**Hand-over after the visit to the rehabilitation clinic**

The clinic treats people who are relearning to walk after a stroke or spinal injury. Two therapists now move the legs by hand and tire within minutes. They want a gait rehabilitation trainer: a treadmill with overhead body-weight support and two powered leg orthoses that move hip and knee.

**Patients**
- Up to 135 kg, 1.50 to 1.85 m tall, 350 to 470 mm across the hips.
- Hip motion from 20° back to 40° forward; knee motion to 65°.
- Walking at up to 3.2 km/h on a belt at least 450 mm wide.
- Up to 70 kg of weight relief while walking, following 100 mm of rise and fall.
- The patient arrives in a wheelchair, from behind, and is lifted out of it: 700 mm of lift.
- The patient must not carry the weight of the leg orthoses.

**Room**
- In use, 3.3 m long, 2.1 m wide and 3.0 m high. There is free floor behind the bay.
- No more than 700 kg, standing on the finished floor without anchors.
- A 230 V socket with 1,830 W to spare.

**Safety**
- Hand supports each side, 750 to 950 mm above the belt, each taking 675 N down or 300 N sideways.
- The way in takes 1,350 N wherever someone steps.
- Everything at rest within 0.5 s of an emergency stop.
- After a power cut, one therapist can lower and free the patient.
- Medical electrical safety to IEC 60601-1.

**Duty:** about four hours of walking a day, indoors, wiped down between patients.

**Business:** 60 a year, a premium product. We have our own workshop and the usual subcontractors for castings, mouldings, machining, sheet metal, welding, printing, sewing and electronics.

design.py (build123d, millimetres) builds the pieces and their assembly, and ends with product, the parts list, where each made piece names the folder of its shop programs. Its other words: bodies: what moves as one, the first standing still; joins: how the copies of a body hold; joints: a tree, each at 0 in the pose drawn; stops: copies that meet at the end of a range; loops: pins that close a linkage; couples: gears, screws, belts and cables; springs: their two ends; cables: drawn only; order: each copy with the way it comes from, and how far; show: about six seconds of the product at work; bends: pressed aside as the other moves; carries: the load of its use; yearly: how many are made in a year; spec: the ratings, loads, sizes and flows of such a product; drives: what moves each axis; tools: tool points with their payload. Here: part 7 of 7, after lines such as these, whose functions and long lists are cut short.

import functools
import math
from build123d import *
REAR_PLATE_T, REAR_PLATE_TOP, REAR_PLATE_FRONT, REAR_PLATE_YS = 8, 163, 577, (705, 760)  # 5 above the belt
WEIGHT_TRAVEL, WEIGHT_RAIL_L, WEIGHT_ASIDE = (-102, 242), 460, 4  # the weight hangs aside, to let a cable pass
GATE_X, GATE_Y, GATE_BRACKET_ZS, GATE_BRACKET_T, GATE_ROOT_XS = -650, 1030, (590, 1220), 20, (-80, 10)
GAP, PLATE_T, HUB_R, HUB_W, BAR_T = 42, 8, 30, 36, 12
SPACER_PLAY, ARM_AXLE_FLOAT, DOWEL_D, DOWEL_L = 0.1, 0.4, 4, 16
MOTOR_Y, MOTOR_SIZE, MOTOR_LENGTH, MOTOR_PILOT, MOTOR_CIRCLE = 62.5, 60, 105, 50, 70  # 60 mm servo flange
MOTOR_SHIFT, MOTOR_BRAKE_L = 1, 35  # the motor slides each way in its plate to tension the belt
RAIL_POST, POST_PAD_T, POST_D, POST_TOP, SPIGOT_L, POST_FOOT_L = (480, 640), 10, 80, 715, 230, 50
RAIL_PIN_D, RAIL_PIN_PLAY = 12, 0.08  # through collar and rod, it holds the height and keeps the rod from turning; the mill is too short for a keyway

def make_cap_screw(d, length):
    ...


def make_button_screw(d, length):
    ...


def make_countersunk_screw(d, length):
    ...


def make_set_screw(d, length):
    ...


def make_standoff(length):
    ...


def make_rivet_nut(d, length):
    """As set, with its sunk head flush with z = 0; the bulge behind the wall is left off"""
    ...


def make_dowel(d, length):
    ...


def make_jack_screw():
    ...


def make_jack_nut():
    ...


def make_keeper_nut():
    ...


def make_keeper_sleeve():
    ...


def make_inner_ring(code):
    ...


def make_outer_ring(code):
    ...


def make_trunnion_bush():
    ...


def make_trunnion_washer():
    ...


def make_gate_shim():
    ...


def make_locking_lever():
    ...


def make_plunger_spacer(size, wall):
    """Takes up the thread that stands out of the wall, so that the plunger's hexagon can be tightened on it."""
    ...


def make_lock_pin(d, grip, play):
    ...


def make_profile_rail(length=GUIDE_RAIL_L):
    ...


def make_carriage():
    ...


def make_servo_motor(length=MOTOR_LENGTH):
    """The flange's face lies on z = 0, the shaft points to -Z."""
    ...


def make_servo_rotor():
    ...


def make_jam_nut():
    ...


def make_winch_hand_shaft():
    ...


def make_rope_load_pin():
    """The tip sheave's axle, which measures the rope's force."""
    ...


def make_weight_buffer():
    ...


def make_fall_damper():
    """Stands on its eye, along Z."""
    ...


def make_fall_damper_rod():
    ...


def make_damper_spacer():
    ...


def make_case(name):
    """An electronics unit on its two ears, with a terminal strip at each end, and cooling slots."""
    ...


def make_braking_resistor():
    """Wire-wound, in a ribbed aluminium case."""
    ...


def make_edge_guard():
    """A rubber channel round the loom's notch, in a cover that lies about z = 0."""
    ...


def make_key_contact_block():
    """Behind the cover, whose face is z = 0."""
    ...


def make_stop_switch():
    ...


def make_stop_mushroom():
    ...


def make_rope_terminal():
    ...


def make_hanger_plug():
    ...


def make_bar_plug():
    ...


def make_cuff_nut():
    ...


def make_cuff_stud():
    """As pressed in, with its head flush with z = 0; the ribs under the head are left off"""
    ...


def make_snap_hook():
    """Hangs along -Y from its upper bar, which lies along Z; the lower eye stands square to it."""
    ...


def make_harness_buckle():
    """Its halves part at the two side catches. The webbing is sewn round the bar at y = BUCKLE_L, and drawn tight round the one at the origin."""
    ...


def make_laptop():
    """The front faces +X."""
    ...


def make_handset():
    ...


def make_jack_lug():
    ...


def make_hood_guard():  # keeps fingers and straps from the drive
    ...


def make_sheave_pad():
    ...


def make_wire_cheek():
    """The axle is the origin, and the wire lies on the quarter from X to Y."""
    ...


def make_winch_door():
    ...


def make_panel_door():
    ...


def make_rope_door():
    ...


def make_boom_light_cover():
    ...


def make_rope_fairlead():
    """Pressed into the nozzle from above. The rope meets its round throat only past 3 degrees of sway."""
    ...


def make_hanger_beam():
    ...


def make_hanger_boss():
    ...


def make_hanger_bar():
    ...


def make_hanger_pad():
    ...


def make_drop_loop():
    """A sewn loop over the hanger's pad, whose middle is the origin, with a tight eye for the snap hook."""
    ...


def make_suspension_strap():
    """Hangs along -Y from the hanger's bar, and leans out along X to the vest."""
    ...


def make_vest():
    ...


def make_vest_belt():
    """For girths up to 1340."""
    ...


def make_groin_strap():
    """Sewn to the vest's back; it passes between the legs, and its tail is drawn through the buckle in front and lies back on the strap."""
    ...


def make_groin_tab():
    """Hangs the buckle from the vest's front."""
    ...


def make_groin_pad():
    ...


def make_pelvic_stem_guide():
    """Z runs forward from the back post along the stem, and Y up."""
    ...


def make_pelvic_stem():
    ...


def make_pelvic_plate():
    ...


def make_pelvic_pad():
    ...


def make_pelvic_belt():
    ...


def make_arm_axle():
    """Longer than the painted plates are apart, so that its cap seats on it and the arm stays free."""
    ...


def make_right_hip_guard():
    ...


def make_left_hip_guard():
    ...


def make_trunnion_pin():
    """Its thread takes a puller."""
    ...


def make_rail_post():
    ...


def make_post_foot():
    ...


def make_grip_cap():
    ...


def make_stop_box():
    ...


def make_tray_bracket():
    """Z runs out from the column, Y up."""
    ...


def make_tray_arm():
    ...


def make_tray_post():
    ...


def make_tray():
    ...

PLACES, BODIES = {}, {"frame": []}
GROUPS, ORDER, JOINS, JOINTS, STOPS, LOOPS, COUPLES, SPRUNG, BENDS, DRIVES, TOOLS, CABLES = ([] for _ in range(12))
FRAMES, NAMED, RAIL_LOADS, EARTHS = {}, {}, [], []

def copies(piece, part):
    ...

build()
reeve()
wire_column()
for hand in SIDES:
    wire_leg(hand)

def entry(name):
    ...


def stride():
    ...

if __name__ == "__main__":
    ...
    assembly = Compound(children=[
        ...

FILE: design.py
        *copies("Grip cap", make_grip_cap()),  # Grip cap
        *copies("Stop box", make_stop_box()),  # Stop box
        *copies("Stop switch", make_stop_switch()),  # Stop switch
        *copies("Stop mushroom", make_stop_mushroom()),  # Stop mushroom
        *copies("Locking lever", make_locking_lever()),  # Locking lever
        *copies("Rail post", make_rail_post()),  # Rail post
        *copies("Post foot", make_post_foot()),  # Post foot
        *copies("Tray bracket", make_tray_bracket()),  # Tray bracket
        *copies("Tray arm", make_tray_arm()),  # Tray arm
        *copies("Tray post", make_tray_post()),  # Tray post
        *copies("Tray", make_tray()),  # Tray
        *copies("Laptop", make_laptop()),  # Laptop
        *copies("Handset", make_handset()),  # Handset
        *copies("Hanger beam", make_hanger_beam()),  # Hanger beam
        *copies("Hanger boss", make_hanger_boss()),  # Hanger boss
        *copies("Rope terminal", make_rope_terminal()),  # Rope terminal
        *copies("Vest", make_vest()),  # Vest
        *copies("Vest belt", make_vest_belt()),  # Vest belt
        *copies("Hanger bar", make_hanger_bar()),  # Hanger bar
        *copies("Hanger plug", make_hanger_plug()),  # Hanger plug
        *copies("Groin strap", make_groin_strap()),  # Groin strap
        *copies("Hanger pad", make_hanger_pad()),  # Hanger pad
        *copies("Bar plug", make_bar_plug()),  # Bar plug
        *copies("Snap hook", make_snap_hook()),  # Snap hook
        *copies("Drop loop", make_drop_loop()),  # Drop loop
        *copies("Suspension strap", make_suspension_strap()),  # Suspension strap
        *copies("Bearing 6004 inner ring", make_inner_ring("6004")),  # Bearing 6004 inner ring
        *copies("Bearing 6004 outer ring", make_outer_ring("6004")),  # Bearing 6004 outer ring
        *copies("Bearing 6201 inner ring", make_inner_ring("6201")),  # Bearing 6201 inner ring
        *copies("Bearing 6201 outer ring", make_outer_ring("6201")),  # Bearing 6201 outer ring
        *copies("Bearing 7001 inner ring", make_inner_ring("7001")),  # Bearing 7001 inner ring
        *copies("Bearing 7001 outer ring", make_outer_ring("7001")),  # Bearing 7001 outer ring
        *copies("Belt motor drive", make_case("Belt motor drive")),  # Belt motor drive
        *copies("Button screw M5x10", make_button_screw(5, 10)),  # Button screw M5x10
        *copies("Button screw M6x12", make_button_screw(6, 12)),  # Button screw M6x12
        *copies("Button screw M8x30", make_button_screw(8, 30)),  # Button screw M8x30
        *copies("Cap screw M3x10", make_cap_screw(3, 10)),  # Cap screw M3x10
        *copies("Cap screw M3x12", make_cap_screw(3, 12)),  # Cap screw M3x12
        *copies("Cap screw M4x12", make_cap_screw(4, 12)),  # Cap screw M4x12
        *copies("Cap screw M4x14", make_cap_screw(4, 14)),  # Cap screw M4x14
        *copies("Cap screw M4x16", make_cap_screw(4, 16)),  # Cap screw M4x16
        *copies("Cap screw M5x8", make_cap_screw(5, 8)),  # Cap screw M5x8
        *copies("Cap screw M5x10", make_cap_screw(5, 10)),  # Cap screw M5x10
        *copies("Cap screw M5x12", make_cap_screw(5, 12)),  # Cap screw M5x12
        *copies("Cap screw M5x16", make_cap_screw(5, 16)),  # Cap screw M5x16
        *copies("Cap screw M5x20", make_cap_screw(5, 20)),  # Cap screw M5x20
        *copies("Cap screw M5x35", make_cap_screw(5, 35)),  # Cap screw M5x35
        *copies("Cap screw M6x6", make_cap_screw(6, 6)),  # Cap screw M6x6
        *copies("Cap screw M6x16", make_cap_screw(6, 16)),  # Cap screw M6x16
        *copies("Cap screw M6x20", make_cap_screw(6, 20)),  # Cap screw M6x20
        *copies("Cap screw M6x50", make_cap_screw(6, 50)),  # Cap screw M6x50
        *copies("Cap screw M8x16", make_cap_screw(8, 16)),  # Cap screw M8x16
        *copies("Cap screw M8x20", make_cap_screw(8, 20)),  # Cap screw M8x20
        *copies("Cap screw M8x25", make_cap_screw(8, 25)),  # Cap screw M8x25
        *copies("Cap screw M8x30", make_cap_screw(8, 30)),  # Cap screw M8x30
        *copies("Cap screw M8x45", make_cap_screw(8, 45)),  # Cap screw M8x45
        *copies("Cap screw M8x50", make_cap_screw(8, 50)),  # Cap screw M8x50
        *copies("Cap screw M8x60", make_cap_screw(8, 60)),  # Cap screw M8x60
        *copies("Cap screw M8x100", make_cap_screw(8, 100)),  # Cap screw M8x100
        *copies("Cap screw M10x30", make_cap_screw(10, 30)),  # Cap screw M10x30
        *copies("Cap screw M10x35", make_cap_screw(10, 35)),  # Cap screw M10x35
        *copies("Cap screw M10x50", make_cap_screw(10, 50)),  # Cap screw M10x50
        *copies("Cap screw M12x20", make_cap_screw(12, 20)),  # Cap screw M12x20
        *copies("Cap screw M12x55", make_cap_screw(12, 55)),  # Cap screw M12x55
        *copies("Cap screw M16x30", make_cap_screw(16, 30)),  # Cap screw M16x30
        *copies("Countersunk screw M5x16", make_countersunk_screw(5, 16)),  # Countersunk screw M5x16
        *copies("Countersunk screw M5x55", make_countersunk_screw(5, 55)),  # Countersunk screw M5x55
        *copies("Dowel 10x30", make_dowel(10, 30)),  # Dowel 10x30
        *copies("Dowel 10x35", make_dowel(10, 35)),  # Dowel 10x35
        *copies("Dowel 10x60", make_dowel(10, 60)),  # Dowel 10x60
        *copies("Dowel 10x80", make_dowel(10, 80)),  # Dowel 10x80
        *copies("Dowel 16x90", make_dowel(16, 90)),  # Dowel 16x90
        *copies("Motion controller", make_case("Motion controller")),  # Motion controller
        *copies("Rivet nut M5x10", make_rivet_nut(5, 10)),  # Rivet nut M5x10
        *copies("Rivet nut M6x12", make_rivet_nut(6, 12)),  # Rivet nut M6x12
        *copies("Rivet nut M8x14", make_rivet_nut(8, 14)),  # Rivet nut M8x14
        *copies("Servo amplifier", make_case("Servo amplifier")),  # Servo amplifier
        *copies("Set screw M4x6", make_set_screw(4, 6)),  # Set screw M4x6
        *copies("Set screw M4x8", make_set_screw(4, 8)),  # Set screw M4x8
        *copies("Set screw M6x12", make_set_screw(6, 12)),  # Set screw M6x12
        *copies("Set screw M10x25", make_set_screw(10, 25)),  # Set screw M10x25
        *copies("Standoff M5x8", make_standoff(8)),  # Standoff M5x8
        *copies("Standoff M5x18", make_standoff(18)),  # Standoff M5x18
        *copies("Standoff M5x23", make_standoff(23)),  # Standoff M5x23
        *copies("Standoff M5x25", make_standoff(25)),  # Standoff M5x25
        *copies("Standoff M5x30", make_standoff(30)),  # Standoff M5x30
        *copies("Standoff M5x40", make_standoff(40)),  # Standoff M5x40
        *copies("Standoff M5x45", make_standoff(45)),  # Standoff M5x45
        *copies("Standoff M5x50", make_standoff(50)),  # Standoff M5x50
        *copies("Standoff M5x70", make_standoff(70)),  # Standoff M5x70
        *copies("Standoff M5x120", make_standoff(120)),  # Standoff M5x120
        *copies("Standoff M5x190", make_standoff(190)),  # Standoff M5x190
        *copies("Supply 24 V", make_case("Supply 24 V")),  # Supply 24 V
        *copies("Supply 48 V", make_case("Supply 48 V")),  # Supply 48 V
        *copies("Hood guard", make_hood_guard()),  # Hood guard
        *copies("Jack lug", make_jack_lug()),  # Jack lug
        *copies("Jack screw", make_jack_screw()),  # Jack screw
        *copies("Jack nut", make_jack_nut()),  # Jack nut
        *copies("Keeper nut", make_keeper_nut()),  # Keeper nut
        *copies("Keeper sleeve", make_keeper_sleeve()),  # Keeper sleeve
        *copies("Arm axle", make_arm_axle()),  # Arm axle
        *copies("Winch hand shaft", make_winch_hand_shaft()),  # Winch hand shaft
        *copies("Winch door", make_winch_door()),  # Winch door
        *copies("Panel door", make_panel_door()),  # Panel door
        *copies("Rope door", make_rope_door()),  # Rope door
        *copies("Cuff stud", make_cuff_stud()),  # Cuff stud
        *copies("Motor nut", make_cuff_nut()),  # Motor nut
        *copies("Weight rail", make_profile_rail(WEIGHT_RAIL_L)),  # Weight rail
        *copies("Weight carriage", make_carriage()),  # Weight carriage
        *copies("Braked servo motor", make_servo_motor(MOTOR_LENGTH + MOTOR_BRAKE_L)),  # Braked servo motor
        *copies("Braked servo rotor", make_servo_rotor()),  # Braked servo rotor
        *copies("Cap screw M8x110", make_cap_screw(8, 110)),  # Cap screw M8x110
        *copies("Button screw M8x20", make_button_screw(8, 20)),  # Button screw M8x20
        *copies("Button screw M5x12", make_button_screw(5, 12)),  # Button screw M5x12
        *copies("Dowel 4x16", make_dowel(DOWEL_D, DOWEL_L)),  # Dowel 4x16
        *copies("Belt contactor", make_case("Belt contactor")),  # Belt contactor
        *copies("Bus buffer", make_case("Bus buffer")),  # Bus buffer
        *copies("Safety relay", make_case("Safety relay")),  # Safety relay
        *copies("Rope load pin", make_rope_load_pin()),  # Rope load pin
        *copies("Weight buffer", make_weight_buffer()),  # Weight buffer
        *copies("Fall damper", make_fall_damper()),  # Fall damper
        *copies("Fall damper rod", make_fall_damper_rod()),  # Fall damper rod
        *copies("Damper spacer", make_damper_spacer()),  # Damper spacer
        *copies("Wire cheek", make_wire_cheek()),  # Wire cheek
        *copies("Boom light cover", make_boom_light_cover()),  # Boom light cover
        *copies("Rope fairlead", make_rope_fairlead()),  # Rope fairlead
        *copies("Standoff M5x90", make_standoff(90)),  # Standoff M5x90
        *copies("Trunnion pin", make_trunnion_pin()),  # Trunnion pin
        *copies("Trunnion bush", make_trunnion_bush()),  # Trunnion bush
        *copies("Trunnion washer", make_trunnion_washer()),  # Trunnion washer
        *copies("Gate shim", make_gate_shim()),  # Gate shim
        *copies("Jam nut", make_jam_nut()),  # Jam nut
        *copies("Key contact block", make_key_contact_block()),  # Key contact block
        *copies("Button screw M5x8", make_button_screw(5, 8)),  # Button screw M5x8
        *copies("Right hip guard", make_right_hip_guard()),  # Right hip guard
        *copies("Left hip guard", make_left_hip_guard()),  # Left hip guard
        *copies("Inrush limiter", make_case("Inrush limiter")),  # Inrush limiter
        *copies("Braking resistor", make_braking_resistor()),  # Braking resistor
        *copies("Edge guard", make_edge_guard()),  # Edge guard
        *copies("Earth nut", make_cuff_nut()),  # Earth nut
        *copies("Harness buckle", make_harness_buckle()),  # Harness buckle
        *copies("Groin tab", make_groin_tab()),  # Groin tab
        *copies("Groin pad", make_groin_pad()),  # Groin pad
        *copies("Pelvic stem guide", make_pelvic_stem_guide()),  # Pelvic stem guide
        *copies("Pelvic stem", make_pelvic_stem()),  # Pelvic stem
        *copies("Pelvic plate", make_pelvic_plate()),  # Pelvic plate
        *copies("Pelvic pad", make_pelvic_pad()),  # Pelvic pad
        *copies("Pelvic belt", make_pelvic_belt()),  # Pelvic belt
        *copies("Cap screw M8x35", make_cap_screw(8, 35)),  # Cap screw M8x35
        *copies("Rail pin", make_lock_pin(RAIL_PIN_D, POST_D, RAIL_PIN_PLAY)),  # Rail pin
        *copies("Sheave pad", make_sheave_pad()),  # Sheave pad
        *copies("Index plunger spacer", make_plunger_spacer("Index", BAR_T)),  # Index plunger spacer
        *copies("Heavy plunger spacer", make_plunger_spacer("Heavy", GATE_BRACKET_T)),  # Heavy plunger spacer
        *copies("Laptop supply", make_case("Laptop supply")),  # Laptop supply
    ])

product = {
    "name": "Gait rehabilitation exoskeleton trainer",
    "yearly": 60,
    "pieces": {name: entry(name) for name in PLACES},
    "bodies": BODIES,
    "joins": JOINS,
    "joints": JOINTS,
    "stops": STOPS,
    "loops": LOOPS,
    "couples": COUPLES,
    "springs": SPRUNG,
    "bends": BENDS,
    # Mains 230 V, 8.7 A: inlet with switch and two 10 A fuses -> inrush limiter (21 A peak at switch-on) -> isolating transformer, 2000 VA -> 48 V supply, 24 V supply, and through the belt contactor the belt motor drive (1.5 mm2).
    #   In use they take 980, 130 and 700 W at most. Earth: inlet -> studs on the panel, the motor pan, the base frame, the column and the plinth skirt;
    #   every other steel cover of base and column by a serrated washer under one of its screws.
    # 180 V, 5 A: belt motor drive -> belt motor with tachometer. The controller's set point reaches the drive along the right rail.
    # 48 V, 32 A (4 mm2): two amplifiers on the panel, for the winch and for the unloading motor, each with its brake; four in the gate, for the hips and knees.
    #   The rail carries the motors' power, not their winding current: 800 W mean at 3.2 km/h, and the controller keeps the sum under 1500 W; the winch runs only while the legs stand.
    #   The bus buffer gives and takes the 10 J of a stroke within 2 V, and its chopper burns what is left over at 54 V.
    #   Each amplifier gives 20 A, 40 A peak; a leg's motor takes 18 A, 23 A at its joint's peak, and the unloading motor 11 A, 28 A peak.
    #   One hybrid cable a motor (2.5 mm2) also feeds its brake, and brings back the motor's encoder, the joint's encoder and the load cell.
    # 20 V, 3.3 A: bus buffer -> laptop supply -> laptop, beside its Ethernet cable.
    # 24 V, 6.5 A: motion controller 0.6 A, safety relay and contactor 0.4 A, and through the board's two reversing relays the preload actuator, 4 A.
    # Controller: one EtherCAT line to the two amplifiers on the panel and one to the four in the gate; inputs for the rope's load pin, the actuator's potentiometer, the handset and the stop's state; the laptop by Ethernet.
    # Stop: each of the button's two break contacts, in series with a contact of the key, is one channel of the safety relay, which starts again only on the key's sprung position and with the contactor open.
    #   Its instant contact tells the controller, which brings belt and legs to rest in step within 0.25 s and 0.11 m (stop category 1).
    #   After 0.3 s its contacts A and B open: they go by the interlock board and the yellow cables to both torque-off inputs of all six amplifiers, A also to the contactor's coil and the controller, B to the belt drive's enable; the third feeds the actuator.
    #   As the contactor drops, also when the mains fail, its break pole lays the braking resistor across the belt motor: 8 A, and 0.1 m from 3.2 km/h.
    #   The brakes of winch and unloading motor then close, the legs can be moved by hand, and the handwheel at the column's back lowers the patient.
    "cables": CABLES,
    "drives": DRIVES,
    "tools": TOOLS,
    "order": GROUPS + ORDER,
    "show": stride(),
    "carries": [{"on": [NAMED["hanger"]], "newtons": 1350}, {"on": [NAMED["deck"]], "newtons": 1350}],
    "spec": {"grams": 553000, "volts": 230, "watts": 1830, "loads": [*RAIL_LOADS, {"on": NAMED["step"], "newtons": 1350, "way": [0, 0, -1], "at": [0, REAR_PLATE_FRONT + 20, REAR_PLATE_TOP]}]},
}
